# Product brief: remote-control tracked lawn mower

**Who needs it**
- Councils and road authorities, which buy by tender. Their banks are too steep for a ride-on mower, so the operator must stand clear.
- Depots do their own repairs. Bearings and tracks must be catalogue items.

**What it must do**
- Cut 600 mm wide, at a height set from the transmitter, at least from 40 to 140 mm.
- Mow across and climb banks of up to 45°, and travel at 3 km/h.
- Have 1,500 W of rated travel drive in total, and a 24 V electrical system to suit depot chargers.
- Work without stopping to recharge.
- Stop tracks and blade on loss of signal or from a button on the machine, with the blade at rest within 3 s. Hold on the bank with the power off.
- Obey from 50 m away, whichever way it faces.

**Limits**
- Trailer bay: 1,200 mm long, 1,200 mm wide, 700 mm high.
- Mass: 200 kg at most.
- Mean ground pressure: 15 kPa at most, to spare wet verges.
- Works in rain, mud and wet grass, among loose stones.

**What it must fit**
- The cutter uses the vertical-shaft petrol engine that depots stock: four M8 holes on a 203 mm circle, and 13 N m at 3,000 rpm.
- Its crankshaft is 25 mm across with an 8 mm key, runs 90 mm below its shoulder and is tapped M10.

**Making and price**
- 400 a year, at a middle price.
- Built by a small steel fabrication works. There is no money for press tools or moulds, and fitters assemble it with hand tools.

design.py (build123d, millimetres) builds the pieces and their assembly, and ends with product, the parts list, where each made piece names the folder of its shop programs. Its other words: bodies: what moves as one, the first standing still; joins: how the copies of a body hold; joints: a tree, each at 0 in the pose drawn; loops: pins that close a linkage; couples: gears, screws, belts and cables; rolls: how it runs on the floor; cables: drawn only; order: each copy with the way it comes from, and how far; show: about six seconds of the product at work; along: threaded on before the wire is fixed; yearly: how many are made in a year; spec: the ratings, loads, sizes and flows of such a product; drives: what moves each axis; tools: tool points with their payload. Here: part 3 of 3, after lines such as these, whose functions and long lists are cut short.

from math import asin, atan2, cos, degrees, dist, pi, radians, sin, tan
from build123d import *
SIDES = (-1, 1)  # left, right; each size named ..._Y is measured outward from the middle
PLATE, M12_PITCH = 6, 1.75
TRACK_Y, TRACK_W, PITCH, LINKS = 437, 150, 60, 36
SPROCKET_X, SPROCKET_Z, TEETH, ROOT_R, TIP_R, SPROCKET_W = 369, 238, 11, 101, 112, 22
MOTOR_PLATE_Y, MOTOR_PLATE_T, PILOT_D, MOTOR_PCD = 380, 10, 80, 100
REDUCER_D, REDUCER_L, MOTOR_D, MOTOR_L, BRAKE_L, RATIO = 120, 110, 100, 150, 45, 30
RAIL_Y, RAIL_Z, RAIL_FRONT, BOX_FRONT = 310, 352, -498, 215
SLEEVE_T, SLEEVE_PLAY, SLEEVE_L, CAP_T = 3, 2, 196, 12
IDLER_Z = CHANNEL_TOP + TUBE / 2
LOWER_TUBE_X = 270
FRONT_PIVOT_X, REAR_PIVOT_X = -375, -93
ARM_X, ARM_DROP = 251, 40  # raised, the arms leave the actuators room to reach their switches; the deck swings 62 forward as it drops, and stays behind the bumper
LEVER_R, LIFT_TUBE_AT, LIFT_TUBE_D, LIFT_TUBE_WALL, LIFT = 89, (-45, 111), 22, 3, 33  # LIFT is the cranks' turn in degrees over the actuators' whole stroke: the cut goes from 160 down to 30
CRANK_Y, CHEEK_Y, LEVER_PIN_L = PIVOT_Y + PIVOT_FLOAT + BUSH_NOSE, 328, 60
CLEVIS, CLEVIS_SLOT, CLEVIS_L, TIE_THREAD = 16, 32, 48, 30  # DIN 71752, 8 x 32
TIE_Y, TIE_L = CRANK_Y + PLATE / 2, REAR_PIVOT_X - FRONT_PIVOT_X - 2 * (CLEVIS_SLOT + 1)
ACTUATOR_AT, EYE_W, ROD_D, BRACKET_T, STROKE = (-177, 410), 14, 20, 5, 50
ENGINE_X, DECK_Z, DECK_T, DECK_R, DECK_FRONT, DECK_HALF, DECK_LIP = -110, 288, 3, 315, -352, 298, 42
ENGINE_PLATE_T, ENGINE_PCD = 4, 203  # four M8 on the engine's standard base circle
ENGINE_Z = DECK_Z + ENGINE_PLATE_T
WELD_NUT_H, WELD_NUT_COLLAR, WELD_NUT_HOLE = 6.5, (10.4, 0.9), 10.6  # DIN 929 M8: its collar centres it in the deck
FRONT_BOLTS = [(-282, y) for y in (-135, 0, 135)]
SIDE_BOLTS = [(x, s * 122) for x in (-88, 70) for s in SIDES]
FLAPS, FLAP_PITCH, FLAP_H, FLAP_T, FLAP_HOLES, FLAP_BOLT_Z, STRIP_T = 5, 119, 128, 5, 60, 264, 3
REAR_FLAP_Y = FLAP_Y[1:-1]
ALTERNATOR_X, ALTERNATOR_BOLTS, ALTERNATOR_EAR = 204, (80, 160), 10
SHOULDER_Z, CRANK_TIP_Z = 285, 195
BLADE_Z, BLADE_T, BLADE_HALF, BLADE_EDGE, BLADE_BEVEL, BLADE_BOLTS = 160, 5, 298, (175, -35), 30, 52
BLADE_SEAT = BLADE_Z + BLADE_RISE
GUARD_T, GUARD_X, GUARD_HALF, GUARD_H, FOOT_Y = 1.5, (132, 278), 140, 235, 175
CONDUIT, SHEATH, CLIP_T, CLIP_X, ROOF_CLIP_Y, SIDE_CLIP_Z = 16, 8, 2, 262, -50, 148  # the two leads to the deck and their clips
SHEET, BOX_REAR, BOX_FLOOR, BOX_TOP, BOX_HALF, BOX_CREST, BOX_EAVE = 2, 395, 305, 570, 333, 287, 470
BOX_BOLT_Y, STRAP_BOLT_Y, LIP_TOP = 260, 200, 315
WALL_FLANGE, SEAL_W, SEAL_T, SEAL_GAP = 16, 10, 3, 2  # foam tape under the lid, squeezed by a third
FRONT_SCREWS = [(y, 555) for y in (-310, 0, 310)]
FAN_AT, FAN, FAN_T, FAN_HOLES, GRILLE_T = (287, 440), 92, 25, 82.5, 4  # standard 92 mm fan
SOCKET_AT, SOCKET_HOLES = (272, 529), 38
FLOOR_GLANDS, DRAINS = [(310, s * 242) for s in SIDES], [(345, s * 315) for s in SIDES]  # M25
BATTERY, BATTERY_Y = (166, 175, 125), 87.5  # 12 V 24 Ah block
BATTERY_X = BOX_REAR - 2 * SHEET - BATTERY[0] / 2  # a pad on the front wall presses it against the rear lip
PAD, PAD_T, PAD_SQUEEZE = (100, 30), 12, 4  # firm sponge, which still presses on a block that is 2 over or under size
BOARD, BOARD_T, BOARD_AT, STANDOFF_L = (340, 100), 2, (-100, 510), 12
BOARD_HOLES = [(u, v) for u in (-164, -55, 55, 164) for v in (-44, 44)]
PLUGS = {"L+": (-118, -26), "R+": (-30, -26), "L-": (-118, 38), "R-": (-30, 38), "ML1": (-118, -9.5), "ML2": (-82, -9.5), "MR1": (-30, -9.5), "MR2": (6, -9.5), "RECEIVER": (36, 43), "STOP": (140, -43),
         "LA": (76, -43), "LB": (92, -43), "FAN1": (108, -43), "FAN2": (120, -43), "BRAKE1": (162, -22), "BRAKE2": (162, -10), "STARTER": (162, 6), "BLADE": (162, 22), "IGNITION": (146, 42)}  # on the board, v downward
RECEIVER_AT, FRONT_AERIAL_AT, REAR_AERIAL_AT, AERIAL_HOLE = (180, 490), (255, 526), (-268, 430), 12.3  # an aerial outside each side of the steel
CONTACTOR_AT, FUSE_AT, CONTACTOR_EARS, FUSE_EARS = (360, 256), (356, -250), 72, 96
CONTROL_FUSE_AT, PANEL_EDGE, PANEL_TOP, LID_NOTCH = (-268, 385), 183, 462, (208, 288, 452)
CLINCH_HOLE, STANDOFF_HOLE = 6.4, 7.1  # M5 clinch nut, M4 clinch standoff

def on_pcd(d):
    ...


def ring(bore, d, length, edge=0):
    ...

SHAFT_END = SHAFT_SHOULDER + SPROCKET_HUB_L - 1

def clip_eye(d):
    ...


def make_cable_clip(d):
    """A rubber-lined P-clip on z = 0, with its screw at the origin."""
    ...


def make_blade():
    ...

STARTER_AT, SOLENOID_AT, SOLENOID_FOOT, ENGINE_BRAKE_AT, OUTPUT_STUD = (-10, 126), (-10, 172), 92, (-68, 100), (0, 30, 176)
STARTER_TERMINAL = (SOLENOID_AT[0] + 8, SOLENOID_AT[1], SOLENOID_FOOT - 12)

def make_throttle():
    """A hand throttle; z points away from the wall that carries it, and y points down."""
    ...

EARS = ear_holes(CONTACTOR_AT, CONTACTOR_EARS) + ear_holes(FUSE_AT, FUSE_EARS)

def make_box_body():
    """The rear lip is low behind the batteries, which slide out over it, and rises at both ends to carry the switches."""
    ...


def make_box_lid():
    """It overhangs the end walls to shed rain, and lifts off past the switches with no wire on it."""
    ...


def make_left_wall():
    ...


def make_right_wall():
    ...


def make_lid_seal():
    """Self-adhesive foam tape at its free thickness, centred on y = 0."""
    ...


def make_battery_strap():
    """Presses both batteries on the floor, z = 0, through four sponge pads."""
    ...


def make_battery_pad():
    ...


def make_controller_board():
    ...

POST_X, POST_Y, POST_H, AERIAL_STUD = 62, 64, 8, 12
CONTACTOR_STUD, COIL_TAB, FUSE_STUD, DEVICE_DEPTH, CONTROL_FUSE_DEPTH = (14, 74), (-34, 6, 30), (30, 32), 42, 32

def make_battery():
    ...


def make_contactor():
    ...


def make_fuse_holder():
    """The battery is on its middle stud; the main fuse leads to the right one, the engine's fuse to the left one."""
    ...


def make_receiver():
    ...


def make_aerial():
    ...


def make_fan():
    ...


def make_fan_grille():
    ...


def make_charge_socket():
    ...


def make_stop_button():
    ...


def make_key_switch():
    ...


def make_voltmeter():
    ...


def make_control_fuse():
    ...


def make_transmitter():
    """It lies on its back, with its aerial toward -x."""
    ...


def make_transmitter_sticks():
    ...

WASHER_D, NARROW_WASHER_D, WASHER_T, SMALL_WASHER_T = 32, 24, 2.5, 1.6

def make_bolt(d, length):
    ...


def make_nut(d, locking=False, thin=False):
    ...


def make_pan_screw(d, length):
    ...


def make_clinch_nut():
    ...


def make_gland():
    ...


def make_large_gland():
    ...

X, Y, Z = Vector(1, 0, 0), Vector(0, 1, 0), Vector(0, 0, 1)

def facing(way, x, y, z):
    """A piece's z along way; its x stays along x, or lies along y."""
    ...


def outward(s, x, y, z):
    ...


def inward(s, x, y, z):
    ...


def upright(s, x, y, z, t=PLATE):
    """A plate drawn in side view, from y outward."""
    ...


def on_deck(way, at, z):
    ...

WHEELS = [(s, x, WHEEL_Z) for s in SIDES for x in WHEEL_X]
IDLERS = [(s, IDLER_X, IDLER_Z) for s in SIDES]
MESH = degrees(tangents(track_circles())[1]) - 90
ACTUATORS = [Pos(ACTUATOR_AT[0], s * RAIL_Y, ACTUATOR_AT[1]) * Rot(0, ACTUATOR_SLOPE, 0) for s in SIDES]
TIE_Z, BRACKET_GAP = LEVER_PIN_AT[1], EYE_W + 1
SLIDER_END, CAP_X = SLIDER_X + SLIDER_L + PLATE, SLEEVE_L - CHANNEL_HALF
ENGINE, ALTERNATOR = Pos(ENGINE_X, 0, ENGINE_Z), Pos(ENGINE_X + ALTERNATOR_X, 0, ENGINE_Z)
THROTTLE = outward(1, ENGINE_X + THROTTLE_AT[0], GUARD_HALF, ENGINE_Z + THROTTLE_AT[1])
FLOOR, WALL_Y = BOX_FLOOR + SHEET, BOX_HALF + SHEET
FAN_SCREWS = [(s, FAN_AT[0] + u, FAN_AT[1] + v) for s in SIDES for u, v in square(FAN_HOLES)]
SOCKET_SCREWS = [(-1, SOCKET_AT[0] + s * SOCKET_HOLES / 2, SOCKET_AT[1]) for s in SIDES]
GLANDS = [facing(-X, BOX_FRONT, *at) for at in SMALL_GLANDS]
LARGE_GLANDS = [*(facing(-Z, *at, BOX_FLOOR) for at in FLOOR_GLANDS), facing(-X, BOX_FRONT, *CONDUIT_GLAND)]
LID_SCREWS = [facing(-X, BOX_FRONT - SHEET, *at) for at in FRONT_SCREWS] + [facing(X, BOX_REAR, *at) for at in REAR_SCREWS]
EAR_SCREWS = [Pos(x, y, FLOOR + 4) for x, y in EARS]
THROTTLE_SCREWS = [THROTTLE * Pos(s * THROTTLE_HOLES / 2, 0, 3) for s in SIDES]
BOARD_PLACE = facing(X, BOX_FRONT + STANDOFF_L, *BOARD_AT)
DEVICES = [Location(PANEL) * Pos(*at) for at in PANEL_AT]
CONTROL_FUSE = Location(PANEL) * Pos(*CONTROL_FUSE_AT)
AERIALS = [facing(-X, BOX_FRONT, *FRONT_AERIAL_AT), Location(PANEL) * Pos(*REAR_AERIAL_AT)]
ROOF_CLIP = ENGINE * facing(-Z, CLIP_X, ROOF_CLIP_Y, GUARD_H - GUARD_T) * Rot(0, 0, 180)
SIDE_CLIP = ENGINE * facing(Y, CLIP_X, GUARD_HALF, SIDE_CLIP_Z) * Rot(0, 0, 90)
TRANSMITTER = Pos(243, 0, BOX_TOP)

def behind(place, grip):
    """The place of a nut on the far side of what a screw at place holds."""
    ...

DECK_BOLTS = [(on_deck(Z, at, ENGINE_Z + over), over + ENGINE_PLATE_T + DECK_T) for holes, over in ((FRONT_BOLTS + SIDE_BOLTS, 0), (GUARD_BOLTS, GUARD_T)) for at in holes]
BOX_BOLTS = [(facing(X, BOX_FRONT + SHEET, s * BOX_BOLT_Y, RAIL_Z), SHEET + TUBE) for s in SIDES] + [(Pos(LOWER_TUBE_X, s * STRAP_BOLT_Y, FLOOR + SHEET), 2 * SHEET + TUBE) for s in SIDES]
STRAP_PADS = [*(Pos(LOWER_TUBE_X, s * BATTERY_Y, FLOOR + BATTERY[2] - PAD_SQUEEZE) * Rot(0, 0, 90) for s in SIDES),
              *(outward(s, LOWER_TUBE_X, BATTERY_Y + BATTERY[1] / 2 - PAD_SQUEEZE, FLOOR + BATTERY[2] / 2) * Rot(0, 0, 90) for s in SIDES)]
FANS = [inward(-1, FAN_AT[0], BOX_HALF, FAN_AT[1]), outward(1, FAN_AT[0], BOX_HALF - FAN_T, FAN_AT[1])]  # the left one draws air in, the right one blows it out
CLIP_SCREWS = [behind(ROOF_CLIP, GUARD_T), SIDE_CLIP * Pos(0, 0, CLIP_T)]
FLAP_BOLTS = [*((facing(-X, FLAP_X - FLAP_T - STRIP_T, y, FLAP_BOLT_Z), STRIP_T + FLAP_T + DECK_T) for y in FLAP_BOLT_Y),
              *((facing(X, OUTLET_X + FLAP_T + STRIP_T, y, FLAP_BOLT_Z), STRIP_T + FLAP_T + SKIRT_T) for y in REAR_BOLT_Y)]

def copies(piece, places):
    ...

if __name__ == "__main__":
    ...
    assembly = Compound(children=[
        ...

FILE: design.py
        Pos(ENGINE_X, 0, BLADE_Z) * make_blade(),  # Blade-1
        on_deck(-Z, (0, 0), BLADE_SEAT) * ring(10.5, 30, WASHER_T),  # Blade washer-1
        on_deck(-Z, (0, 0), BLADE_SEAT - WASHER_T) * make_bolt(10, 50),  # Blade bolt-1
        *copies(make_bolt(6, 16), [on_deck(-Z, (s * BLADE_BOLTS / 2, 0), BLADE_SEAT) for s in SIDES]),  # Blade drive bolt
        THROTTLE * make_throttle(),  # Throttle-1
        ROOF_CLIP * make_cable_clip(CONDUIT),  # Conduit clip-1
        SIDE_CLIP * make_cable_clip(SHEATH),  # Cable clip-1
        *copies(make_pan_screw(5, 12), CLIP_SCREWS),  # Clip screw
        *copies(make_nut(5, True), [behind(place, GUARD_T + CLIP_T) for place in CLIP_SCREWS]),  # Clip nut
        Pos(0, 0, 0) * make_box_body(),  # Box body-1
        Pos(0, 0, 0) * make_box_lid(),  # Box lid-1
        upright(-1, 0, BOX_HALF, 0, SHEET) * make_left_wall(),  # Left wall-1
        upright(1, 0, BOX_HALF, 0, SHEET) * make_right_wall(),  # Right wall-1
        *copies(make_lid_seal(), [Pos(0, s * (WALL_Y - WALL_FLANGE + 1 + SEAL_W / 2), 0) for s in SIDES]),  # Lid seal
        *copies(make_bolt(8, 55), [place for place, grip in BOX_BOLTS]),  # Box bolt
        *copies(make_nut(8, True), [behind(*bolt) for bolt in BOX_BOLTS]),  # Box nut
        *copies(make_pan_screw(5, 8), LID_SCREWS + EAR_SCREWS + THROTTLE_SCREWS),  # Panel screw
        *copies(make_clinch_nut(), [behind(place, grip) for places, grip in ((LID_SCREWS, 2 * SHEET), (EAR_SCREWS, 4 + SHEET), (THROTTLE_SCREWS, 3 + GUARD_T)) for place in places]),  # Clinch nut
        *copies(make_battery(), [Pos(BATTERY_X, s * BATTERY_Y, FLOOR) for s in SIDES]),  # Battery
        *copies(make_battery_pad(), [facing(X, BOX_FRONT + SHEET, s * BATTERY_Y, FLOOR + PAD[1]) for s in SIDES] + STRAP_PADS),  # Battery pad
        Pos(LOWER_TUBE_X, 0, FLOOR) * make_battery_strap(),  # Battery strap-1
        BOARD_PLACE * make_controller_board(),  # Controller board-1
        *copies(ring(4, STANDOFF_HOLE, STANDOFF_L), [BOARD_PLACE * Pos(u, v, -STANDOFF_L) for u, v in BOARD_HOLES]),  # Standoff
        *copies(make_pan_screw(4, 8), [BOARD_PLACE * Pos(u, v, BOARD_T) for u, v in BOARD_HOLES]),  # Board screw
        Pos(*CONTACTOR_AT, FLOOR) * make_contactor(),  # Contactor-1
        Pos(*FUSE_AT, FLOOR) * make_fuse_holder(),  # Fuse holder-1
        facing(X, BOX_FRONT + SHEET, *RECEIVER_AT) * make_receiver(),  # Receiver-1
        *copies(make_aerial(), AERIALS),  # Aerial
        *copies(make_fan(), FANS),  # Fan
        *copies(make_fan_grille(), [outward(s, FAN_AT[0], WALL_Y, FAN_AT[1]) for s in SIDES]),  # Fan grille
        *copies(make_pan_screw(4, 40), [outward(s, x, WALL_Y + GRILLE_T, z) for s, x, z in FAN_SCREWS]),  # Fan screw
        outward(-1, SOCKET_AT[0], WALL_Y, SOCKET_AT[1]) * make_charge_socket(),  # Charge socket-1
        *copies(make_pan_screw(4, 12), [outward(s, x, WALL_Y + 3, z) for s, x, z in SOCKET_SCREWS]),  # Socket screw
        *copies(make_nut(4, True), [inward(s, x, BOX_HALF - FAN_T, z) for s, x, z in FAN_SCREWS] + [inward(s, x, BOX_HALF, z) for s, x, z in SOCKET_SCREWS]),  # Small nut
        *copies(make_gland(), GLANDS),  # Gland
        *copies(make_nut(16), [behind(place, SHEET) for place in GLANDS]),  # Gland nut
        *copies(make_large_gland(), LARGE_GLANDS),  # Large gland
        *copies(make_nut(25), [behind(place, SHEET) for place in LARGE_GLANDS]),  # Large gland nut
        DEVICES[0] * make_key_switch(),  # Key switch-1
        DEVICES[1] * make_stop_button(),  # Stop button-1
        DEVICES[2] * make_voltmeter(),  # Voltmeter-1
        *copies(make_nut(22), [behind(place, SHEET) for place in DEVICES]),  # Device nut
        CONTROL_FUSE * make_control_fuse(),  # Control fuse-1
        *copies(make_nut(12, thin=True), [behind(place, SHEET) for place in (CONTROL_FUSE, *AERIALS)]),  # Fuse nut
        TRANSMITTER * make_transmitter(),  # Transmitter-1
        TRANSMITTER * make_transmitter_sticks(),  # Transmitter sticks-1
    ])


# ---------------------------------------------------------------- the product
def names(piece, *numbers):
    return [f"{piece}-{n}" for n in numbers]


def every(piece, count):
    return names(piece, *range(1, count + 1))


def pair(piece, n):
    """The two copies that belong to the n-th of something."""
    return names(piece, 2 * n - 1, 2 * n)


def joined(kind, a, *others):
    return [[a, b, kind] for b in others]


def put(what, way=None, travel=60, **more):
    step = {"put": [what] if isinstance(what, str) else what, **more}
    return {**step, "from": list(way), "travel": travel} if way is not None else step


def group(name, *steps):
    return {"group": name, "steps": list(steps)}


def made(folder, material, finish, **more):
    return {"folder": folder, "material": material, "finish": finish, **more}


def unit(name, finish, material, grams, **more):
    return {"bought": name, "finish": finish, "material": material, "grams": grams, **more}


def thread(d, pitch, a, b, male=False):
    return {"male": male, "d": d, "pitch": pitch, "from": list(a), "to": list(b)}


S235, DC01, C45, BLACK, ZINC, YELLOW = "mild steel S235", "steel DC01", "steel C45", "#141416 paint", "zinc steel", "#b9a860 paint"
HAND = {1: "left", 2: "right"}
SIDE = dict(zip(HAND, SIDES))
BEARING = "sealed ball bearing 6204-2RS C3, 20 x 47 x 14"
GEARMOTOR = "gear motor 24 V 750 W 2600 rpm with planetary reducer 30:1 and spring-applied brake 6 N m"
ACTUATOR = "linear actuator 24 V 60 W, 1500 N, 8 mm/s, stroke 50, self-locking lead screw, two limit switches"
PETROL = "four-stroke petrol motor 224 cc 4.5 kW, vertical shaft 25 mm, recoil and 24 V electric start with four-terminal solenoid, spring-applied flywheel brake 8 N m, 1.2 l tank"
DYNAMO = "alternator 28 V 1.5 kW with regulator and SPZ pulley"
RADIO = "radio transmitter 2.4 GHz, 8 channels, with its own cells"
NECK = [thread(22, 1.5, (0, 0, 0), (0, 0, -14), True)]

pieces = {
    **{name: made(name.lower().replace(" ", "_"), S235, BLACK) for name in (
        "Rail", "Bumper", "Upper cross tube", "Lower cross tube", "Strut", "Front stub", "Rear stub", "Track channel", "Motor plate", "Gusset", "Rail boss", "Box boss", "Sleeve", "Sleeve cap", "Actuator bracket", "Winch eye",
        "Slider", "Slider plate", "Fork plate", "Fork cheek", "Front crank", "Rear crank", "Lever cheek", "Lift tube", "Deck top", "Deck skirt", "Deck hanger", "Engine plate", "Flap strip",
        "Outlet strip", "Toe bar", "Cross rib", "Deck rib")},
    **{name: made(name.lower().replace(" ", "_"), DC01, BLACK) for name in ("Belt pan", "Alternator guard", "Box body", "Box lid", "Left wall", "Right wall", "Battery strap")},
    **{name: made(name.lower().replace(" ", "_"), S235, ZINC) for name in ("Wheel hub", "Idler hub", "Wheel dish", "Idler dish", "Idler tyre", "Axle spacer", "Eye spacer", "Tie rod", "Sprocket washer")},
    **{name: made(name.lower().replace(" ", "_"), C45, ZINC) for name in ("Wheel axle", "Idler axle", "Pivot sleeve", "Engine pulley", "Blade adapter")},
    "Sprocket": made("sprocket", "ductile iron", BLACK),
    "Bush": made("bush", "phosphor bronze", "phosphor bronze"),
    "Flap": made("flap", "rubber EPDM", "#4a4a4a rubber"),
    "Battery pad": made("battery_pad", "foam", "black foam"),  # closed-cell EPDM sponge
    "Blade": made("blade", "alloy steel 42CrMo4", BLACK),
    "Controller board": made("controller_board", "FR4", "green plastic"),
    # Bolts in tapped holes and weld nuts (reducers, sprockets, engine, engine plate, blade) go in with medium threadlocker; the others have lock nuts or clinch nuts.
    **{name: {"bought": size} for name, size in {
        "Reducer bolt": "ISO4017 M8x25", "Axle nut": "ISO7040 M12", "Sleeve washer": "ISO7089 M12", "Rail bolt": "ISO4017 M12x75", "Pivot nut": "ISO7040 M12", "Clevis nut": "ISO4032 M8", "Clip": "DIN6799 6",
        "Deck bolt": "ISO4017 M8x16", "Pan bolt": "ISO4017 M6x16", "Pan nut": "ISO7040 M6", "Flap bolt": "ISO4017 M6x20", "Flap nut": "ISO7040 M6", "Engine bolt": "ISO4017 M8x20",
        "Alternator nut": "ISO7040 M8", "Blade bolt": "ISO4017 M10x50", "Box bolt": "ISO4017 M8x55", "Box nut": "ISO7040 M8",
        "Panel screw": "ISO7045 M5x8", "Clinch nut": "CLINCH M5", "Standoff": "STANDOFF M4x12", "Board screw": "ISO7045 M4x8", "Fan screw": "ISO7045 M4x40",
        "Socket screw": "ISO7045 M4x12", "Small nut": "ISO10511 M4", "Gland": "GLAND M16", "Gland nut": "ISO4035 M16x1.5",
        "Lever nut": "ISO7040 M6", "Alternator washer": "ISO7089 M8", "Clip screw": "ISO7045 M5x12", "Clip nut": "ISO7040 M5", "Fuse nut": "ISO4035 M12x1"}.items()},
    "Tension screw": {"bought": "ISO4017 M12x100", "finish": "blackened steel"},
    "Tension nut": {"bought": "ISO4032 M12", "finish": "blackened steel"},
    "Bearing inner ring": unit(BEARING, "steel", "steel", 33),
    "Bearing outer ring": unit(BEARING, "steel", "steel", 73),
    "Tube plug": unit("ribbed plug for round tube 22 x 3", "black plastic", "plastic", 2),
    "Axle bolt": {"bought": "ISO4017 M12x160", "finish": YELLOW},
    "Idler bolt": {"bought": "ISO4017 M12x130", "finish": YELLOW},
    "Shim pack": unit("four shim washers 13 x 32 x 0.5", ZINC, "steel", 10),
    "Deck nut": unit("weld nut DIN 929 M8", BLACK, S235, 6, threads=[thread(8, 1.25, (0, 0, -WELD_NUT_COLLAR[1]), (0, 0, WELD_NUT_H - WELD_NUT_COLLAR[1]))]),
    "Alternator bolt": unit("carriage bolt ISO 8678 M8 x 30, short square neck", ZINC, "steel", 18, threads=[thread(8, 1.25, (0, 0, -8), (0, 0, -30), True)]),
    # The pair shears at 250 N m; the crankshaft yields at 600
    "Blade drive bolt": unit("hexagon shear bolt M6 x 16, class 4.6", ZINC, "steel", 6, threads=[thread(6, 1, (0, 0, 0), (0, 0, -16), True)]),
    "Lid seal": unit("self-adhesive EPDM foam tape 10 x 3", "black foam", "foam", 1),
    "Aerial": unit("low dome aerial 2.4 GHz with M12 stud, seal and coaxial lead", "black plastic", "plastic", 25, threads=[thread(12, 1, (0, 0, 0), (0, 0, -AERIAL_STUD), True)]),
    "Hanger bolt": {"bought": "ISO4017 M12x40", "finish": "black paint"},
    "Sprocket screw": {"bought": "ISO4762 M10x25", "finish": "blackened steel"},
    "Axle washer": unit("washer NF E 25-513 L, 13 x 32 x 2.5", ZINC, "steel", 13),
    "Pivot washer": unit("washer NF E 25-513 L, 13 x 32 x 2.5", ZINC, "steel", 13),
    "Blade washer": unit("washer ISO 7093 M10", ZINC, "steel", 12),
    "Sprocket key": unit("parallel key DIN 6885 A 8 x 7 x 56", "steel", "steel", 24),
    "Crankshaft key": unit("parallel key DIN 6885 A 8 x 7 x 80", "steel", "steel", 34),
    "Lever pin": unit("shoulder screw ISO 7379 8 x 60, class 12.9", "blackened steel", "alloy steel 42CrMo4", 31, threads=[thread(6, 1, (0, 0, -LEVER_PIN_L), (0, 0, -LEVER_PIN_L - 11), True)]),
    "Clevis pin": unit("grooved clevis pin 8 x 19", YELLOW, "steel", 11),
    "Actuator pin": unit("grooved clevis pin 8 x 28", ZINC, "steel", 14),
    "Clevis": unit("clevis DIN 71752 G 8 x 32", YELLOW, "steel", 54, threads=[thread(8, 1.25, (CLEVIS_SLOT, 0, 0), (CLEVIS_L, 0, 0))]),
    "Track": unit("rubber track 150 x 60 x 36 with steel cords and bars", "#38363a rubber", "rubber", 11500),
    "V-belt": unit("V-belt SPZ 700", "black rubber", "rubber", 50),
    "Reducer case": unit(GEARMOTOR, "black paint", "aluminium", 2000, threads=[thread(8, 1.25, (*at, 0), (*at, -18)) for at in on_pcd(MOTOR_PCD)]),
    "Reducer output": unit(GEARMOTOR, "steel", "steel", 1600, threads=[thread(10, 1.5, (0, 0, SHAFT_END), (0, 0, SHAFT_END - 28))]),
    "Motor stator": unit(GEARMOTOR, "black paint", "steel", 2400),
    "Motor rotor": unit(GEARMOTOR, "steel", "steel", 1500),
    "Motor brake": unit(GEARMOTOR, "black paint", "steel", 700),
    "Actuator case": unit(ACTUATOR, "aluminium", "aluminium", 480),
    "Actuator motor": unit(ACTUATOR, "#303034 paint", "steel", 300),
    "Actuator wiper": unit(ACTUATOR, "black plastic", "plastic", 10),
    "Actuator rod": unit(ACTUATOR, "stainless steel", "stainless steel", 130),

    "Crankcase": unit(PETROL, "aluminium", "aluminium", 8200, threads=[thread(8, 1.25, (*at, 0), (*at, 20)) for at in on_pcd(ENGINE_PCD)]),
    "Crankshaft": unit(PETROL, "steel", "steel", 4000, threads=[thread(10, 1.5, (0, 0, CRANK_TIP_Z - ENGINE_Z), (0, 0, CRANK_TIP_Z - ENGINE_Z + 32))]),
    "Valve cover": unit(PETROL, ZINC, "steel", 150),
    "Engine shroud": unit(PETROL, "#242428 plastic", "plastic", 500),
    "Recoil starter": unit(PETROL, BLACK, "steel", 600),
    "Air filter": unit(PETROL, "#242428 plastic", "plastic", 300),
    "Fuel tank": unit(PETROL, "black plastic", "plastic", 350),
    "Silencer": unit(PETROL, BLACK, "steel", 800),
    "Starter motor": unit(PETROL, BLACK, "steel", 1100),
    "Starter solenoid": unit(PETROL, ZINC, "steel", 250),
    "Flywheel brake": unit(PETROL, BLACK, "steel", 300),
    "Alternator": unit(DYNAMO, "aluminium", "aluminium", 2700),
    "Alternator rotor": unit(DYNAMO, "steel", "steel", 1900),
    "Throttle": unit("hand throttle with friction lever and Bowden cable", "black plastic", "plastic", 140),
    "Battery": unit("sealed lead-acid battery 12 V 24 Ah", "#2c2c2c plastic", "plastic", 7000),
    "Contactor": unit("sealed DC contactor 200 A, coil 24 V 6 W", "black plastic", "plastic", 430),
    "Fuse holder": unit("twin MIDI fuse holder with a 150 A and an 80 A fuse", "black plastic", "plastic", 110),
    "Control fuse": unit("panel fuse holder 5 x 20 with 6.3 A fuse", "black plastic", "plastic", 8, threads=[thread(12, 1, (0, 0, 0), (0, 0, -12), True)]),
    "Large gland": unit("cable gland M25 x 1.5 for 9 to 17 mm", "black plastic", "plastic", 18, threads=[thread(25, 1.5, (0, 0, 0), (0, 0, -8), True)]),
    "Large gland nut": unit("lock nut M25 x 1.5", "black plastic", "plastic", 3, threads=[thread(25, 1.5, (0, 0, 0), (0, 0, 6))]),
    "Conduit clip": unit("rubber-lined P-clip 16 mm", ZINC, "steel", 9),
    "Cable clip": unit("rubber-lined P-clip 8 mm", ZINC, "steel", 5),
    "Receiver": unit("radio receiver 2.4 GHz, 8 channels, 5 V, with fail-safe set to no pulses and two aerial sockets", "black plastic", "plastic", 15),
    "Fan": unit("fan 92 x 25, 24 V 2 W", "black plastic", "plastic", 100),
    "Fan grille": unit("fan grille with filter, 92 mm", "#262422 plastic", "plastic", 25),
    "Charge socket": unit("charging socket 24 V 5 A with cap", "black plastic", "plastic", 30),
    "Stop button": unit("emergency stop button 22 mm, head 40, 2 NC contacts, 24 V 6 A", "red plastic", "plastic", 60, threads=NECK),
    "Key switch": unit("key switch 22 mm, 24 V 10 A", "chrome", "zinc", 60, threads=NECK),
    "Voltmeter": unit("panel voltmeter 22 mm, 5 to 60 V", "black plastic", "plastic", 20, threads=NECK),
    "Device nut": unit("lock nut M22 x 1.5", "black plastic", "plastic", 3, threads=[thread(22, 1.5, (0, 0, 0), (0, 0, 6))]),
    "Transmitter": unit(RADIO, "#e4e2de plastic", "plastic", 480),
    "Transmitter sticks": unit(RADIO, "black plastic", "plastic", 40),
}
pieces["Sleeve cap"]["threads"] = [thread(12, M12_PITCH, (0, 0, 0), (0, 0, CAP_T))]

ENGINE_PARTS = [f"{name}-1" for name in ("Crankcase", "Valve cover", "Engine shroud", "Recoil starter", "Air filter", "Fuel tank", "Silencer", "Starter motor", "Starter solenoid", "Flywheel brake")]
FLAP_COUNT, PLATE_BOLTS, LID_COUNT = FLAPS + len(REAR_FLAP_Y), len(FRONT_BOLTS + SIDE_BOLTS), len(LID_SCREWS)
BOX_SCREWS = LID_COUNT + len(EARS)
REAR_LID, ON_EARS, ON_GUARD = range(len(FRONT_SCREWS) + 1, LID_COUNT + 1), range(LID_COUNT + 1, BOX_SCREWS + 1), (BOX_SCREWS + 1, BOX_SCREWS + 2)
ROLLERS = [(f"{HAND[1 + k // 3]} {('front', 'middle', 'rear')[k % 3]} wheel", "Wheel", k + 1, *w) for k, w in enumerate(WHEELS)] + [(f"{HAND[k + 1]} idler", "Idler", k + 1, *w) for k, w in enumerate(IDLERS)]


def hinge(name, on, moves, at, axis=Y, **more):
    return {"name": name, "type": "hinge", "on": on, "moves": moves, "at": list(at), "axis": list(axis), **more}


def loop(a, b, x, y, z):
    return {"between": [a, b], "at": [x, y, z], "axis": list(Y)}


bodies = {
    "frame": [],
    "yoke": ["Lift tube-1", *every("Tube plug", 2), *every("Front crank", 2), *every("Lever cheek", 2), *names("Bush", 1, 3, 5, 7), *every("Lever pin", 2), *every("Lever nut", 2), *every("Eye spacer", 4)],
    "deck": ["Deck top-1", "Deck skirt-1", *every("Deck hanger", 2), "Engine plate-1", "Belt pan-1", "Alternator guard-1", *every("Deck bolt", len(DECK_BOLTS)), *every("Deck nut", len(DECK_BOLTS)),
             "Cross rib-1", *every("Deck rib", 2), *every("Toe bar", 2), *every("Pan bolt", 6), *every("Pan nut", 6), *every("Flap", FLAP_COUNT), "Flap strip-1", "Outlet strip-1",
             *every("Flap bolt", len(FLAP_BOLTS)), *every("Flap nut", len(FLAP_BOLTS)), *ENGINE_PARTS, *every("Engine bolt", 4),
             "Alternator-1", *every("Alternator bolt", 4), *every("Alternator washer", 4), *every("Alternator nut", 4), "V-belt-1", "Throttle-1",
             "Conduit clip-1", "Cable clip-1", *every("Clip screw", 2), *every("Clip nut", 2),
             *names("Panel screw", *ON_GUARD), *names("Clinch nut", *ON_GUARD), *every("Hanger bolt", 4), *names("Shim pack", 13, 14, 15, 16),
             *(c for kind in ("Pivot sleeve", "Sleeve washer", "Pivot nut") for c in names(kind, 5, 6, 7, 8))],
    "blade": ["Crankshaft-1", "Crankshaft key-1", "Engine pulley-1", "Blade adapter-1", "Blade-1", "Blade washer-1", "Blade bolt-1", *every("Blade drive bolt", 2)],
    "alternator": ["Alternator rotor-1"],
}
joints = [
    hinge("lift", "frame", "yoke", (FRONT_PIVOT_X, 0, RAIL_Z), range=[0, LIFT]),
    hinge("deck swing", "yoke", "deck", (FRONT_PIVOT_X + ARM_X, 0, RAIL_Z - ARM_DROP), range=[-LIFT, 0]),
    hinge("blade", "deck", "blade", (ENGINE_X, 0, ENGINE_Z), -Z),
    hinge("alternator", "deck", "alternator", (ENGINE_X + ALTERNATOR_X, 0, ENGINE_Z), -Z),
]
SLACK = CAP_X - SLIDER_END
SLACK_TURN = SLACK / M12_PITCH * 360
loops, couples = [], [{"follows": "alternator", "drive": "blade", "between": ["Alternator rotor-1", "Engine pulley-1"], "belt": "V-belt-1"}]
drives = [
    {"joint": "blade", "by": ["Crankcase-1", "Crankshaft-1"], "rated": 13, "peak": 14, "speed": 18000, "brake": True},  # the flywheel brake stops it in 2 s
    {"joint": "lift", "by": ["Actuator case-1", "Actuator rod-1"], "rated": 235, "peak": 235, "speed": 5, "brake": True},  # 2 x 1500 N on the shortest lever, 79.5
]
joins = [
    *joined("weld", "Bumper-1", *every("Rail", 2)), *joined("weld", "Upper cross tube-1", *every("Rail", 2)), *joined("weld", "Lower cross tube-1", *every("Motor plate", 2)),  # MIG, as are all welds
    *joined("weld", "Lift tube-1", *every("Front crank", 2), *every("Lever cheek", 2)), *joined("press", "Lift tube-1", *every("Tube plug", 2)),
    *joined("weld", "Deck top-1", "Deck skirt-1", *every("Deck hanger", 2), "Cross rib-1", *every("Deck rib", 2), *every("Deck nut", len(DECK_BOLTS))),
    *joined("weld", "Deck skirt-1", *every("Toe bar", 2), "Cross rib-1", *every("Deck rib", 2)), *joined("weld", "Cross rib-1", *every("Deck rib", 2)), *joined("weld", "Box body-1", "Left wall-1", "Right wall-1"),
    *joined("press", "Box body-1", *every("Clinch nut", BOX_SCREWS), *every("Standoff", len(BOARD_HOLES))), *joined("press", "Alternator guard-1", *names("Clinch nut", *ON_GUARD)),
    *joined("weld", "Upper cross tube-1", *pair("Box boss", 1)), *joined("weld", "Lower cross tube-1", *pair("Box boss", 2)),  # the bosses' welds fill their chamfers and are dressed flush
    *joined("glue", "Box body-1", "Receiver-1", *every("Battery pad", 2)), *joined("glue", "Battery strap-1", *names("Battery pad", 3, 4, 5, 6)),  # adhesive tape
    ["Left wall-1", "Lid seal-1", "glue"], ["Right wall-1", "Lid seal-2", "glue"],
    ["Transmitter-1", "Box lid-1", "rests"],
]
for n, hand in HAND.items():
    s, (front, rear) = SIDE[n], pair("Strut", n)
    bodies |= {
        f"{hand} sprocket": [f"{kind}-{n}" for kind in ("Reducer output", "Sprocket key", "Sprocket", "Sprocket washer", "Sprocket screw")],
        f"{hand} rotor": [f"Motor rotor-{n}"],
        f"{hand} rear crank": [f"Rear crank-{n}", *names("Bush", 2 * n, 2 * n + 4)],
        f"{hand} tie rod": [f"Tie rod-{n}", *pair("Clevis", n), *pair("Clevis nut", n), f"Clevis pin-{n}", f"Clip-{n}"],
        f"{hand} actuator": [f"Actuator {part}-{n}" for part in ("case", "motor", "wiper")],
        f"{hand} actuator rod": [f"Actuator rod-{n}"],
        f"{hand} fork": [*(f"{kind}-{n}" for kind in ("Slider", "Slider plate", "Fork plate", "Idler axle", "Idler bolt")), *pair("Fork cheek", n), *pair("Bearing inner ring", n + 6), *pair("Axle spacer", n + 6),
                         *names("Axle washer", n + 6, n + 14), f"Shim pack-{n + 6}", f"Axle nut-{n + 6}"],
        f"{hand} tension screw": [f"Tension screw-{n}", f"Tension nut-{n}"],
    }
    eye, pin = Vector(ACTUATOR_AT[0], s * RAIL_Y, ACTUATOR_AT[1]), Vector(FRONT_PIVOT_X, s * RAIL_Y, TIE_Z)
    joints += [
        hinge(f"{hand} track", "frame", f"{hand} sprocket", (SPROCKET_X, s * TRACK_Y, SPROCKET_Z), -Y),
        hinge(f"{hand} rotor", "frame", f"{hand} rotor", (SPROCKET_X, s * (MOTOR_PLATE_Y - REDUCER_L), SPROCKET_Z), -Y),
        hinge(f"{hand} rear crank", "frame", f"{hand} rear crank", (REAR_PIVOT_X, s * TIE_Y, RAIL_Z)),
        hinge(f"{hand} tie rod", "yoke", f"{hand} tie rod", (FRONT_PIVOT_X, s * TIE_Y, TIE_Z)),
        hinge(f"{hand} actuator eye", "frame", f"{hand} actuator", eye),
        {"name": f"{hand} actuator stroke", "type": "slide", "on": f"{hand} actuator", "moves": f"{hand} actuator rod", "at": list(pin), "axis": list((eye - pin).normalized()), "range": [0, STROKE]},
        {"name": f"{hand} tension", "type": "slide", "on": "frame", "moves": f"{hand} fork", "at": [SLIDER_END, s * TRACK_Y, IDLER_Z], "axis": list(X), "range": [0, SLACK],
         "after": {f"{hand} tension screw": SLACK_TURN}, "holds_by": [f"Tension screw-{n}", f"Slider plate-{n}"]},
        {"name": f"{hand} tension screw", "type": "screw", "on": "frame", "moves": f"{hand} tension screw", "at": [CAP_X, s * TRACK_Y, IDLER_Z], "axis": list(X), "pitch": M12_PITCH,
         "range": [0, (SLACK + CAP_T + 1) / M12_PITCH * 360], "comes_out": True, "holds_by": [f"Tension nut-{n}", f"Sleeve cap-{n}"]},
    ]
    loops += [loop(f"{hand} rear crank", "deck", REAR_PIVOT_X + ARM_X, s * TIE_Y, RAIL_Z - ARM_DROP), loop(f"{hand} tie rod", f"{hand} rear crank", REAR_PIVOT_X, s * TIE_Y, TIE_Z),
              loop(f"{hand} actuator rod", "yoke", *pin)]
    couples.append({"follows": f"{hand} rotor", "drive": f"{hand} track", "ratio": RATIO, "between": [f"Motor rotor-{n}", f"Reducer output-{n}"], "unit": True})
    drives.append({"joint": f"{hand} track", "by": [f"Motor stator-{n}", f"Motor rotor-{n}"], "rated": 74, "peak": 110, "speed": 520, "brake": True})  # 2.75 N m x 30 x 0.9; the board limits the peak
    joins += [
        *joined("weld", f"Rail-{n}", front, rear, *pair("Actuator bracket", n), *pair("Rail boss", n), f"Winch eye-{n}"), *joined("weld", f"Front stub-{n}", front, f"Track channel-{n}", f"Sleeve-{n}"),
        *joined("weld", f"Rear stub-{n}", rear, f"Motor plate-{n}"), *joined("weld", f"Track channel-{n}", f"Motor plate-{n}", f"Sleeve-{n}"), [f"Sleeve cap-{n}", f"Sleeve-{n}", "weld"],
        *joined("weld", f"Gusset-{n}", f"Motor plate-{n}", f"Track channel-{n}"), *joined("weld", f"Slider-{n}", f"Slider plate-{n}", f"Fork plate-{n}"), *joined("weld", f"Fork plate-{n}", *pair("Fork cheek", n)),
        *joined("press", f"Front crank-{n}", *names("Bush", 2 * n - 1, 2 * n + 3)), *joined("press", f"Rear crank-{n}", *names("Bush", 2 * n, 2 * n + 4)),
    ]
for k, (name, kind, n, s, x, z) in enumerate(ROLLERS, 1):
    hand = HAND[1 + (s > 0)]
    tyre = [f"Idler tyre-{n}"] if kind == "Idler" else []
    bodies[name] = [f"{kind} hub-{n}", *pair(f"{kind} dish", n), *tyre, *pair("Bearing outer ring", k)]
    joints.append(hinge(name, f"{hand} fork" if kind == "Idler" else "frame", name, (x, s * TRACK_Y, z), -Y))
    couples.append({"follows": name, "drive": f"{hand} track", "between": [tyre[0] if tyre else f"Wheel dish-{2 * n}", f"Sprocket-{1 + (s > 0)}"], "belt": f"Track-{1 + (s > 0)}"})
    joins += [*joined("weld", f"{kind} hub-{n}", *pair(f"{kind} dish", n)), *joined("press", f"{kind} hub-{n}", *pair("Bearing outer ring", k))] + [[rim, web, "weld"] for rim in tyre for web in pair("Idler dish", n)]


def bearing(n):
    return [f"Bearing inner ring-{n}", f"Bearing outer ring-{n}"]


def axle_bolts(k):
    _, kind, n, s, *_ = ROLLERS[k - 1]
    bolt = f"Idler bolt-{n}" if kind == "Idler" else f"Axle bolt-{n}"
    return [put(f"Shim pack-{k}", -Z, 60), put(f"Axle washer-{k}", Y * s, 15), put(bolt, Y * s, 170), put(f"Axle washer-{k + 8}", Y * -s, 35), put(f"Axle nut-{k}", Y * -s, 35)]


def wheel_steps(k):
    name, kind, n, *_ = ROLLERS[k - 1]
    near, far = 2 * k - 1, 2 * k
    return group(name, put(f"{kind} hub-{n}"), put(f"{kind} dish-{2 * n - 1}", -Y, 70), put(f"{kind} dish-{2 * n}", Y, 70), *([put(f"Idler tyre-{n}", Y, 60)] if kind == "Idler" else []),
                 put(bearing(near), -Y, 30), put(f"{kind} axle-{n}", Y, 130), put(bearing(far), Y, 40), put(f"Axle spacer-{near}", -Y, 20), put(f"Axle spacer-{far}", Y, 20))


def each_side(steps):
    return [step for n in HAND for step in steps(n, Y * SIDE[n])]


def rail_pivot(k, out):
    return [put(f"Shim pack-{k + 8}", -Z, 50), put(f"Pivot washer-{k}", out, 12), put(f"Rail bolt-{k}", out, 80), put(f"Sleeve washer-{k}", -out, 28), put(f"Pivot nut-{k}", -out, 28)]


def deck_pivot(k, out):
    return [put(f"Shim pack-{k + 12}", Z, 60), put(f"Sleeve washer-{k + 4}", out, 12), put(f"Hanger bolt-{k}", out, 43), put(f"Pivot nut-{k + 4}", -out, 28)]


order = [
    put("Bumper-1"), put(every("Rail", 2), X), put("Upper cross tube-1", Z), put(pair("Box boss", 1), X),
    *each_side(lambda n, out: [
        put(pair("Rail boss", n), out), put(pair("Actuator bracket", n)[0], Z), put(pair("Actuator bracket", n)[1], Z), put(f"Winch eye-{n}", Z), put(pair("Strut", n), -Z, 80), put([f"Front stub-{n}", f"Rear stub-{n}"], -Z), put(f"Track channel-{n}", -Z),
        put(f"Motor plate-{n}", out, 150), put(f"Gusset-{n}", out, 130), put(f"Sleeve-{n}", out, 120), put(f"Sleeve cap-{n}", X)]),
    put("Lower cross tube-1", X, 200), put(pair("Box boss", 2), Z),
    *each_side(lambda n, out: [
        wheel_steps(n + 6),
        group(f"{HAND[n]} fork", put(f"Slider-{n}"), put(f"Slider plate-{n}", X), put(f"Fork plate-{n}", -X), put(pair("Fork cheek", n), -X), put(f"@{HAND[n]} idler", -X, 110), *axle_bolts(n + 6)),
        put(f"@{HAND[n]} fork", -X, 200),
        group(f"{HAND[n]} tensioner", put(f"Tension screw-{n}"), put(f"Tension nut-{n}", -X, 60)), put(f"@{HAND[n]} tensioner", X, 70),
        put([f"{kind}-{n}" for kind in ("Reducer case", "Reducer output", "Motor stator", "Motor rotor", "Motor brake")], path=[list(out * -100), [200, 0, 0]]),
        put(names("Reducer bolt", *range(4 * n - 3, 4 * n + 1)), out, 30), put(f"Sprocket key-{n}", (cos(radians(MESH)), 0, sin(radians(MESH))), 15),
        put(f"Sprocket-{n}", out, 100), put(f"Sprocket washer-{n}", out, 10), put(f"Sprocket screw-{n}", out, 35)]),
    *(step for k in range(1, 7) for step in (wheel_steps(k), put("@" + ROLLERS[k - 1][0], -Z, 140), *axle_bolts(k))),
    group("yoke", put("Lift tube-1"), *each_side(lambda n, out: [put(f"Front crank-{n}", out, 80), put(f"Lever cheek-{n}", out, 30), put(f"Tube plug-{n}", out, 20)]),
          *each_side(lambda n, out: [put(names("Bush", 2 * n - 1, 2 * n + 3), out, 15), put(names("Pivot sleeve", 2 * n - 1, 2 * n + 3), out, 15)])),
    put("@yoke", Z, 150),
    *each_side(lambda n, out: [
        *rail_pivot(2 * n - 1, out),
        group(f"{HAND[n]} rear crank", put(f"Rear crank-{n}"), put(names("Bush", 2 * n, 2 * n + 4), out, 15), put(names("Pivot sleeve", 2 * n, 2 * n + 4), out, 15)),
        put(f"@{HAND[n]} rear crank", -out, 60), *rail_pivot(2 * n, out)]),
    group("deck", put("Deck top-1"), put(every("Deck nut", len(DECK_BOLTS)), -Z, 20), put("Deck skirt-1", -Z), put(every("Deck hanger", 2), Z),
          put("Cross rib-1", -Z, 150), put(every("Deck rib", 2), -Z, 150), put(every("Toe bar", 2), -Z, 50),
          put(every("Flap", FLAPS), -X), put("Flap strip-1", -X), put(every("Flap bolt", 10), -X, 30), put(every("Flap nut", 10), path=[[45, 0, 0], [0, 0, -140]]),
          put(names("Flap", 6, 7, 8), X), put("Outlet strip-1", X), put(names("Flap bolt", *range(11, 17)), X, 30), put(names("Flap nut", *range(11, 17)), path=[[-30, 0, 0], [0, 0, -140]]),
          put("Engine plate-1", Z), put(every("Deck bolt", PLATE_BOLTS), Z, 30),
          put([*ENGINE_PARTS, "Crankshaft-1"], Z, 130), put(every("Engine bolt", 4), -Z, 30), put(["Alternator-1", "Alternator rotor-1"], Z, 180),
          put(every("Alternator bolt", 4), -Z, 40), put(every("Alternator washer", 4), Z, 25), put(every("Alternator nut", 4), Z, 25),
          put("Crankshaft key-1", X, 15), put("Engine pulley-1", -Z, 110), put("V-belt-1", in_place="wound"),  # the endless belt goes on slack, with the alternator slid in
          group("guard", put("Alternator guard-1"), put(names("Clinch nut", *ON_GUARD), -Y, 15), put("Throttle-1", Y, 30), put(names("Panel screw", *ON_GUARD), Y, 20),
                put("Conduit clip-1", -Z, 30), put("Clip screw-1", Z, 20), put("Clip nut-1", -Z, 25), put("Cable clip-1", Y, 20), put("Clip screw-2", Y, 20), put("Clip nut-2", -Y, 20)),
          put("@guard", Z, 260), put(names("Deck bolt", *range(PLATE_BOLTS + 1, len(DECK_BOLTS) + 1)), Z, 30), put("Belt pan-1", -Z, 160), put(every("Pan bolt", 6), -Z, 25),
          *each_side(lambda n, out: [put(names("Pan nut", n, n + 2, n + 4), path=[[0, 0, 14], list(out * 25), [0, 0, -130]])]),
          put("Blade adapter-1", -Z, 120), put("Blade-1", -Z, 40), put(every("Blade drive bolt", 2), -Z, 25), put("Blade washer-1", -Z, 15), put("Blade bolt-1", -Z, 80)),
    put("@deck", -Z, 560),
    *each_side(lambda n, out: [
        *deck_pivot(2 * n - 1, out), *deck_pivot(2 * n, out),
        group(f"{HAND[n]} tie rod", put(f"Tie rod-{n}"), put(f"Clevis nut-{2 * n - 1}", -X, 30), put(f"Clevis nut-{2 * n}", X, 30), put(f"Clevis-{2 * n - 1}", -X, 30), put(f"Clevis-{2 * n}", X, 30)),
        put(f"@{HAND[n]} tie rod", path=[[0, 0, 24], [40, 0, 0], [0, 0, 80]]), put(f"Clevis pin-{n}", out, 25), put(f"Clip-{n}", Z, 15),
        put([f"Actuator {part}-{n}" for part in ("case", "motor", "wiper", "rod")], Z, 100), put(f"Actuator pin-{n}", out, 35), put(f"Clip-{n + 2}", Z, 15),
        put(pair("Eye spacer", n), Z, 40), put(f"Lever pin-{n}", out, 80), put(f"Lever nut-{n}", -out, 20),
        put(f"Track-{n}", in_place="wound")]),  # the endless track goes round sprocket and wheels, then over the idler with the fork right back
    group("box", put("Box body-1"), put("Left wall-1", -Y), put("Right wall-1", Y), put(every("Clinch nut", 3), X, 15), put(names("Clinch nut", *REAR_LID), -X, 15), put(names("Clinch nut", *ON_EARS), -Z, 15),
          put(every("Standoff", len(BOARD_HOLES)), -X, 20), put([*every("Gland", 3), "Large gland-3"], -X, 20), put([*every("Gland nut", 3), "Large gland nut-3"], X, 15),
          put(every("Large gland", 2), -Z, 20), put(every("Large gland nut", 2), Z, 15),
          *each_side(lambda n, out: [put(f"Fan-{n}", -out, 30), put(f"Fan grille-{n}", out, 20), put(names("Fan screw", *range(4 * n - 3, 4 * n + 1)), out, 50), put(names("Small nut", *range(4 * n - 3, 4 * n + 1)), -out, 15)]),
          put("Charge socket-1", -Y, 35), put(every("Socket screw", 2), -Y, 20), put(names("Small nut", 9, 10), Y, 15),
          put(["Contactor-1", "Fuse holder-1"], Z, 100), put(names("Panel screw", *ON_EARS), Z, 20),
          put(["Key switch-1", "Stop button-1", "Voltmeter-1", "Control fuse-1", "Aerial-2"], X, 55), put([*every("Device nut", 3), *names("Fuse nut", 1, 3)], -X, 45), put("Aerial-1", -X, 20), put("Fuse nut-2", X, 20),
          put(["Receiver-1", *pair("Battery pad", 1)], X, 30), put(every("Lid seal", 2), Z, 20)),
    put("@box", Z, 260), put(every("Box bolt", 2), path=[[70, 0, 0], [0, 0, 260]]), put(every("Box nut", 2), -X, 15),
    put("Controller board-1", path=[[50, 0, 0], [0, 0, 130]]), put(every("Board screw", len(BOARD_HOLES)), X, 15),
    *(put(battery, path=[[0, 0, LIP_TOP + 1 - FLOOR], [200, 0, 0]]) for battery in every("Battery", 2)),
    group("strap", put("Battery strap-1"), put(names("Battery pad", 3, 4, 5, 6), -Z, 140)), put("@strap", path=[[0, 0, PANEL_TOP + 4 - FLOOR], [160, 0, 0]]), put(names("Box bolt", 3, 4), Z, 60), put(names("Box nut", 3, 4), -Z, 15),
    put("Box lid-1", Z, 280), put(every("Panel screw", 3), -X, 20), put(names("Panel screw", *REAR_LID), X, 20),
    put(["Transmitter-1", "Transmitter sticks-1"], Z, 40),
]


def cable(d, colour, *way):
    """A lead through points, or (point, direction); a body's name says what carries the points that follow it."""
    body, stations = "frame", []
    for item in way:
        if isinstance(item, str):
            body = item
        else:
            point, heading = item if len(tuple(item)) == 2 else (item, None)
            stations.append((body, Vector(point), heading))
    through = []
    for k, (body, point, heading) in enumerate(stations):
        before, after = stations[max(k - 1, 0)][1], stations[min(k + 1, len(stations) - 1)][1]
        heading = Vector(heading) if heading is not None else (point - before if k else after - point).normalized() + (after - point if after != point else point - before).normalized()
        through.append([body, [round(c, 1) for c in point], [round(c, 3) for c in heading.normalized()]])
    return {"d": d, "finish": f"{colour} rubber", "through": through}


def spot(place, x, y, z):
    return (place * Pos(x, y, z)).position


def plug(name):
    """Where a lead leaves the board."""
    u, v = PLUGS[name]
    return (spot(BOARD_PLACE, u, -v, BOARD_T + 8), X)


def inside(gland):
    """Where a cable's cores join behind a gland."""
    return (spot(gland, 0, 0, -12), gland.z_axis.direction)


def through_gland(gland):
    return [inside(gland), (spot(gland, 0, 0, 26 if gland in GLANDS else 31), gland.z_axis.direction)]


def through_clip(clip, d, way):
    return [(spot(clip, *clip_eye(d)) + way * 7 * s, way) for s in SIDES]


def fuse_tag(way):
    return (spot(CONTROL_FUSE, 0, 0, -CONTROL_FUSE_DEPTH), way)


def post(n, s, way):
    return ((BATTERY_X + POST_X, SIDE[n] * BATTERY_Y + s * POST_Y, FLOOR + BATTERY[2] + POST_H + 2), way)


def fuse_stud(s, way):
    return ((FUSE_AT[0], FUSE_AT[1] + s * FUSE_STUD[0], FLOOR + FUSE_STUD[1]), way)


def contactor_stud(s, way):
    return ((CONTACTOR_AT[0], CONTACTOR_AT[1] + s * CONTACTOR_STUD[0], FLOOR + CONTACTOR_STUD[1]), way)


def coil_tab(s, way):
    return (spot(Pos(*CONTACTOR_AT, FLOOR), COIL_TAB[0], s * COIL_TAB[1], COIL_TAB[2]), way)


def contact(k, s, way, row=0):
    """A terminal of a panel device: s is -1 for the feed and 1 for the output; row picks one of the stop button's two contacts."""
    return (spot(DEVICES[k], s * 5, row * 5, -DEVICE_DEPTH), way)


def aerial(k):
    return (spot(AERIALS[k], 0, 0, -AERIAL_STUD), AERIALS[k].z_axis.direction)


def receiver(u):
    return (spot(facing(X, BOX_FRONT + SHEET, *RECEIVER_AT), u, 23, 7), Z)


MAIN, HEAVY, MOTOR_CORE, TWIN, WIRE, COAX, MOTOR_CABLE = 10, 7, 5, 5, 2.5, 3, 13  # 25 mm2, 10 mm2, 6 mm2, 2 x 0.75 mm2, 0.75 mm2, RG174, and 2 x 6 + 2 x 0.75 mm2 in one sheath
ALTERNATOR_STUD, STARTER_STUD = spot(ALTERNATOR, *OUTPUT_STUD), spot(ENGINE, *STARTER_TERMINAL)
CONDUIT_END, SHEATH_END = through_clip(ROOF_CLIP, CONDUIT, Y)[-1], ((-50, 172, 420), -X)
MINUS, STOP_PLUG = (plug("L-")[0], -X), (plug("STOP")[0], -X)

# Rails
#   24 V battery: two 12 V 24 Ah blocks in series, 25 mm2 to the middle stud of the fuse holder.
#   24 V engine, 80 A fuse: 10 mm2 in the conduit, for the alternator (28 V, 54 A) and the starter. It joins ahead of the main fuse, which so sees all that the drives take.
#   24 V switched, 150 A fuse, 122 A at the peak: 25 mm2 to the 200 A contactor, then a pair of 10 mm2 leads and studs for each bridge (L+, L-, R+, R-; 61 A each).
#   24 V control, 6.3 A: the panel fuse, for the charge socket (5 A) and the key switch. Voltmeter and both contacts of the stop button lie behind the key.
#   24 V hold, 2.4 A for 0.1 s: the stop button's first contact, for the contactor's coil (0.25 A) and the board's precharge resistor. The board closes the contactor once its capacitors are full.
#   24 V safe, 3.1 A: the stop button's second contact, the only feed of track brakes, flywheel brake, starter solenoid, and the ignition and lift relays; it also enables the gate drivers.
#     On the board it first passes the watchdog's relay. A pulse detector on the receiver's lead holds that closed without the microcontroller, and lets go 0.2 s after the last pulse.
#     The motors cannot feed it. So key, button or lost pulses close all three brakes, earth the ignition and shut the bridges, also downhill or with a welded contactor.
#   24 V auxiliary, 7.5 A: the board's blade fuse, for actuators and fans. 12 V, 0.5 A: converter, for the gate drivers. 5 V, 0.1 A: regulator, for microcontroller and receiver.
# Loads
#   Track motors, 39 A each: a MOSFET bridge each, studs ML1/ML2 and MR1/MR2, 6 mm2 cores through the floor glands. A shunt in the lead and two comparators hold each to 58 A, either way.
#     The microcontroller slows both as the battery's voltage, averaged over 10 s, falls from 25 V (full speed) to 23 V (standstill).
#   Track brakes, 0.5 A each: low-side switch, plugs BRAKE, a twin core in the motor's sheath.
#   Actuators, 2.5 A each: both on one pair of 10 A reversing relays, plugs LA and LB, twin cable through the outer wall glands; their limit switches are inside them.
#   Starter solenoid, 1.5 A: low-side switch, plug STARTER, a core to each of its coil's two tabs. Flywheel brake, 0.5 A: low-side switch, plug BLADE. Ignition: a relay's resting contact, plug IGNITION. All in the sheath through the upper wall gland.
#   Starter motor, 40 A: 10 mm2 from the alternator's stud through the solenoid, and back by the earth strap from the crankcase to the alternator's case.
#   Fans, 0.08 A each: plugs FAN. Receiver: plug RECEIVER, 5 V and one pulse train, and a coaxial lead to each aerial. Stop loop: plug STOP. The drives have no encoders.
cables = [
    cable(MAIN, "red", post(1, -1, -X - Y), (326, -200, 428), (322, -244, 384), fuse_stud(0, X - Z)),
    cable(MAIN, "black", post(1, 1, Y), post(2, -1, Y)),
    cable(MAIN, "red", fuse_stud(1, Z - X + Y), (333, -198, 385), (328, -190, 445), ((328, -135, 492), Y), ((328, 160, 492), Y), (322, 218, 440), contactor_stud(-1, X - Z / 2)),
    *(cable(HEAVY, "red", contactor_stud(1, Z - X), (x + 26, 268, 440), ((x, 170, 530), -Y), ((x, plug(stud)[0].Y + 60, 530), -Y), (plug(stud)[0], -X)) for stud, x in (("L+", 301), ("R+", 293))),
    *(cable(HEAVY, "black", post(2, 1, Z / 2 - X), ((x, 90, 472), -Y), ((x, plug(stud)[0].Y + 60, 472), -Y), (plug(stud)[0], -X)) for stud, x in (("L-", 301), ("R-", 293))),
    cable(WIRE, "red", fuse_stud(0, Z - X), (342, -258, 368), fuse_tag(X)),
    cable(WIRE, "red", fuse_tag(-X), ((338, -250, 390), Y), contact(0, -1, X)),
    cable(WIRE, "red", contact(0, 1, -X), ((334, -228, 408), Z), contact(2, 1, X)),
    *(cable(WIRE, "red", contact(0, 1, -X), (318, -208, 430 + 2 * row), ((316, -150, 488 + 2 * row), Y), ((316, 170, 488 + 2 * row), Y), (326, 222, 443 + 4 * row), contact(1, -1, X, row)) for row in (-1, 1)),
    cable(WIRE, "red", contact(1, 1, -X, -1), (318, 244, 400), (306, 248, 360), coil_tab(-1, X)),
    cable(WIRE, "red", contact(1, 1, -X, -1), (312, 225, 460), ((280, 120, 546), -Y), STOP_PLUG),
    cable(WIRE, "yellow", contact(1, 1, -X, 1), (316, 225, 470), ((283, 120, 548), -Y), STOP_PLUG),
    cable(WIRE, "black", coil_tab(1, -X), (303, 262, 380), (300, 235, 470), ((277, 120, 550), -Y), STOP_PLUG),
    cable(WIRE, "black", contact(2, -1, -X), (315, -245, 440), (275, -225, 468), MINUS),
    cable(WIRE, "red", ((SOCKET_AT[0], 22 - WALL_Y, SOCKET_AT[1] - 4), Y), (315, -280, 490), (330, -280, 405), fuse_tag(X)),
    cable(WIRE, "black", ((SOCKET_AT[0], 22 - WALL_Y, SOCKET_AT[1] + 4), Y), (280, -265, 510), (266, -230, 478), MINUS),
    cable(3, "black", plug("RECEIVER"), ((264, -30, 472), Y), ((258, 110, 488), Y), ((BOX_FRONT + SHEET + 7, RECEIVER_AT[0] - 13, RECEIVER_AT[1]), Y)),
    cable(COAX, "black", receiver(6), ((242, 212, 532), Y), ((248, 240, 528), Y), aerial(0)),
    cable(COAX, "black", receiver(-6), ((262, 150, 540), X - Y), ((310, 60, 515), -Y), ((310, -200, 515), -Y), (335, -264, 462), aerial(1)),
    cable(3, "black", plug("FAN1"), ((272, -40, 552), -Y), ((280, -240, 520), -Y), ((FAN_AT[0], FAN_T - BOX_HALF, FAN_AT[1] + FAN / 2 - 1), -Y)),
    cable(3, "black", plug("FAN2"), ((268, 60, 556), Y), ((280, 240, 520), Y), ((FAN_AT[0], BOX_HALF - FAN_T, FAN_AT[1] + FAN / 2 - 1), Y)),
    cable(HEAVY, "red", fuse_stud(-1, Z - X), (305, -286, 395), inside(LARGE_GLANDS[2])),
    cable(HEAVY, "black", post(2, 1, Z / 2 - X), ((309, 90, 464), -Y), ((309, -200, 464), -Y), (280, -280, 442), inside(LARGE_GLANDS[2])),
    cable(CONDUIT, "black", *through_gland(LARGE_GLANDS[2]), (116, -284, 398), (111, -230, 349), (155, -168, 358), (178, -134, 449), (145, -97, 504), "deck", *through_clip(ROOF_CLIP, CONDUIT, Y)),
    cable(HEAVY, "red", "deck", CONDUIT_END, (ALTERNATOR_STUD, (-1, 1, -1))),
    cable(HEAVY, "black", "deck", CONDUIT_END, (spot(ALTERNATOR, 30, 20, 162), -Z)),
    cable(HEAVY, "red", "deck", (ALTERNATOR_STUD, (-1, 2, 0)), (55, 95, 440), (15, 130, 385), (-55, 170, 356), (STARTER_STUD, (-2, 0, 1))),
    cable(HEAVY, "black", "deck", (spot(ALTERNATOR, -50, 58, 18), -X), (spot(ENGINE, *on_pcd(ENGINE_PCD)[3], 24), -X)),  # earth strap
    *(cable(4, "black", plug(name), ((276, 84, z), Y), inside(GLANDS[2])) for name, z in (("STARTER", 518), ("BLADE", 512))),
    cable(4, "black", plug("IGNITION"), ((280, 70, 485), Y), (275, 100, 518), inside(GLANDS[2])),
    cable(SHEATH, "black", *through_gland(GLANDS[2]), (154, 121, 540), (146, 189, 550), (150, 245, 490), (187, 216, 440), (191, 166, 429), "deck", *through_clip(SIDE_CLIP, SHEATH, -X), SHEATH_END),
    cable(4, "black", "deck", SHEATH_END, (-88, 198, 404), (spot(ENGINE, SOLENOID_AT[0] + 3, SOLENOID_AT[1] + 21, SOLENOID_FOOT + 10), -X)),
    cable(6, "black", "deck", SHEATH_END, ((-120, 202, 426), -X), ((-176, 160, 430), -Y), (spot(ENGINE, ENGINE_BRAKE_AT[0], ENGINE_BRAKE_AT[1] + 16, 140), -Y)),
    cable(5, "black", "deck", (spot(THROTTLE, -44, -18, 14), -X), (15, 150, 460), (12, 110, 385), ((10, 0, 375), -Y), (5, -115, 385), (-45, -150, 420), (spot(ENGINE, 20, -122, 151), (-2, 1, 0))),  # Bowden cable
]
for n, hand in HAND.items():
    s, socket, side = SIDE[n], MOTOR_PLATE_Y - REDUCER_L - MOTOR_L, hand[0].upper()
    floor_gland, x = LARGE_GLANDS[n - 1], FLOOR_GLANDS[n - 1][0]
    run = {k: [((278, 150, 490 + 6 * k), Y)] if s > 0 else [] for k in (1, 2)}  # the right motor's cores cross the box
    cables += [
        *(cable(MOTOR_CORE, colour, plug(f"M{side}{k}"), *run[k], ((x - 9, s * (227 + 6 * k), 440), -Z), inside(floor_gland)) for k, colour in ((1, "red"), (2, "blue"))),
        cable(4, "black", plug(f"BRAKE{n}"), ((285, s * 150, 505), Y * s), ((x, s * 230, 430), -Z), inside(floor_gland)),
        cable(MOTOR_CABLE, "black", *through_gland(floor_gland), ((x, s * 229, 243), Y * -s - Z), ((x, s * 198, SPROCKET_Z - 8), Y * -s), ((x, s * (socket + 26), SPROCKET_Z - 8), Y * -s)),
        cable(4, "black", ((x, s * (socket + 2), SPROCKET_Z), Y * -s), ((SPROCKET_X - 45, s * (socket - 20), SPROCKET_Z), X - Y * s / 2)),
        cable(TWIN, "black", plug("L" + "AB"[n - 1]), ((278, s * 150, 540), Y * s), (268, s * 270, 495), *through_gland(GLANDS[n - 1]),
              (138, s * 304, 436), (60, s * 306, 414), (-18, s * 308, 429), (-105, s * RAIL_Y, 476), f"{hand} actuator", ((-170, s * RAIL_Y, 504), -X), (spot(ACTUATORS[n - 1], -27, 0, 64), -Z)),
    ]

product = {
    "name": "Remote-control tracked mower",
    "yearly": 400,
    "pieces": pieces,
    "bodies": bodies,
    "joins": joins,
    "joints": joints,
    "loops": loops,
    "couples": couples,
    "drives": drives,
    "rolls": {"along": [-1, 0, 0], "wheels": []},
    "tools": [{"on": "Blade-1", "at": [ENGINE_X, 0, BLADE_Z], "payload_kg": 0}],  # it carries no load
    "cables": cables,
    "order": order,
    "show": [
        {"move": {"blade": 720}, "seconds": 0.6},
        {"move": {"lift": 30, "blade": 2160}, "seconds": 1.3},
        {"move": {"left track": 360, "right track": 360, "roll": TEETH * PITCH, "blade": 4320}, "seconds": 1.8},
        {"move": {"lift": 0, "blade": 5760}, "seconds": 1.1},
        {"move": {"left track": 0, "right track": 0, "roll": 0, "blade": 7200}, "seconds": 1.4},
    ],
    "spec": {
        "size": [1035, 1025, None], "grams": 170000,
        "volts": 24, "watts": 1500, "mates": [["Engine plate-1", f"PCD {ENGINE_PCD}"]],
        "loads": [{"joint": "left track", "newton_metres": 110}, {"joint": "right track", "newton_metres": 110}, {"joint": "blade", "newton_metres": 14}],
    },
}
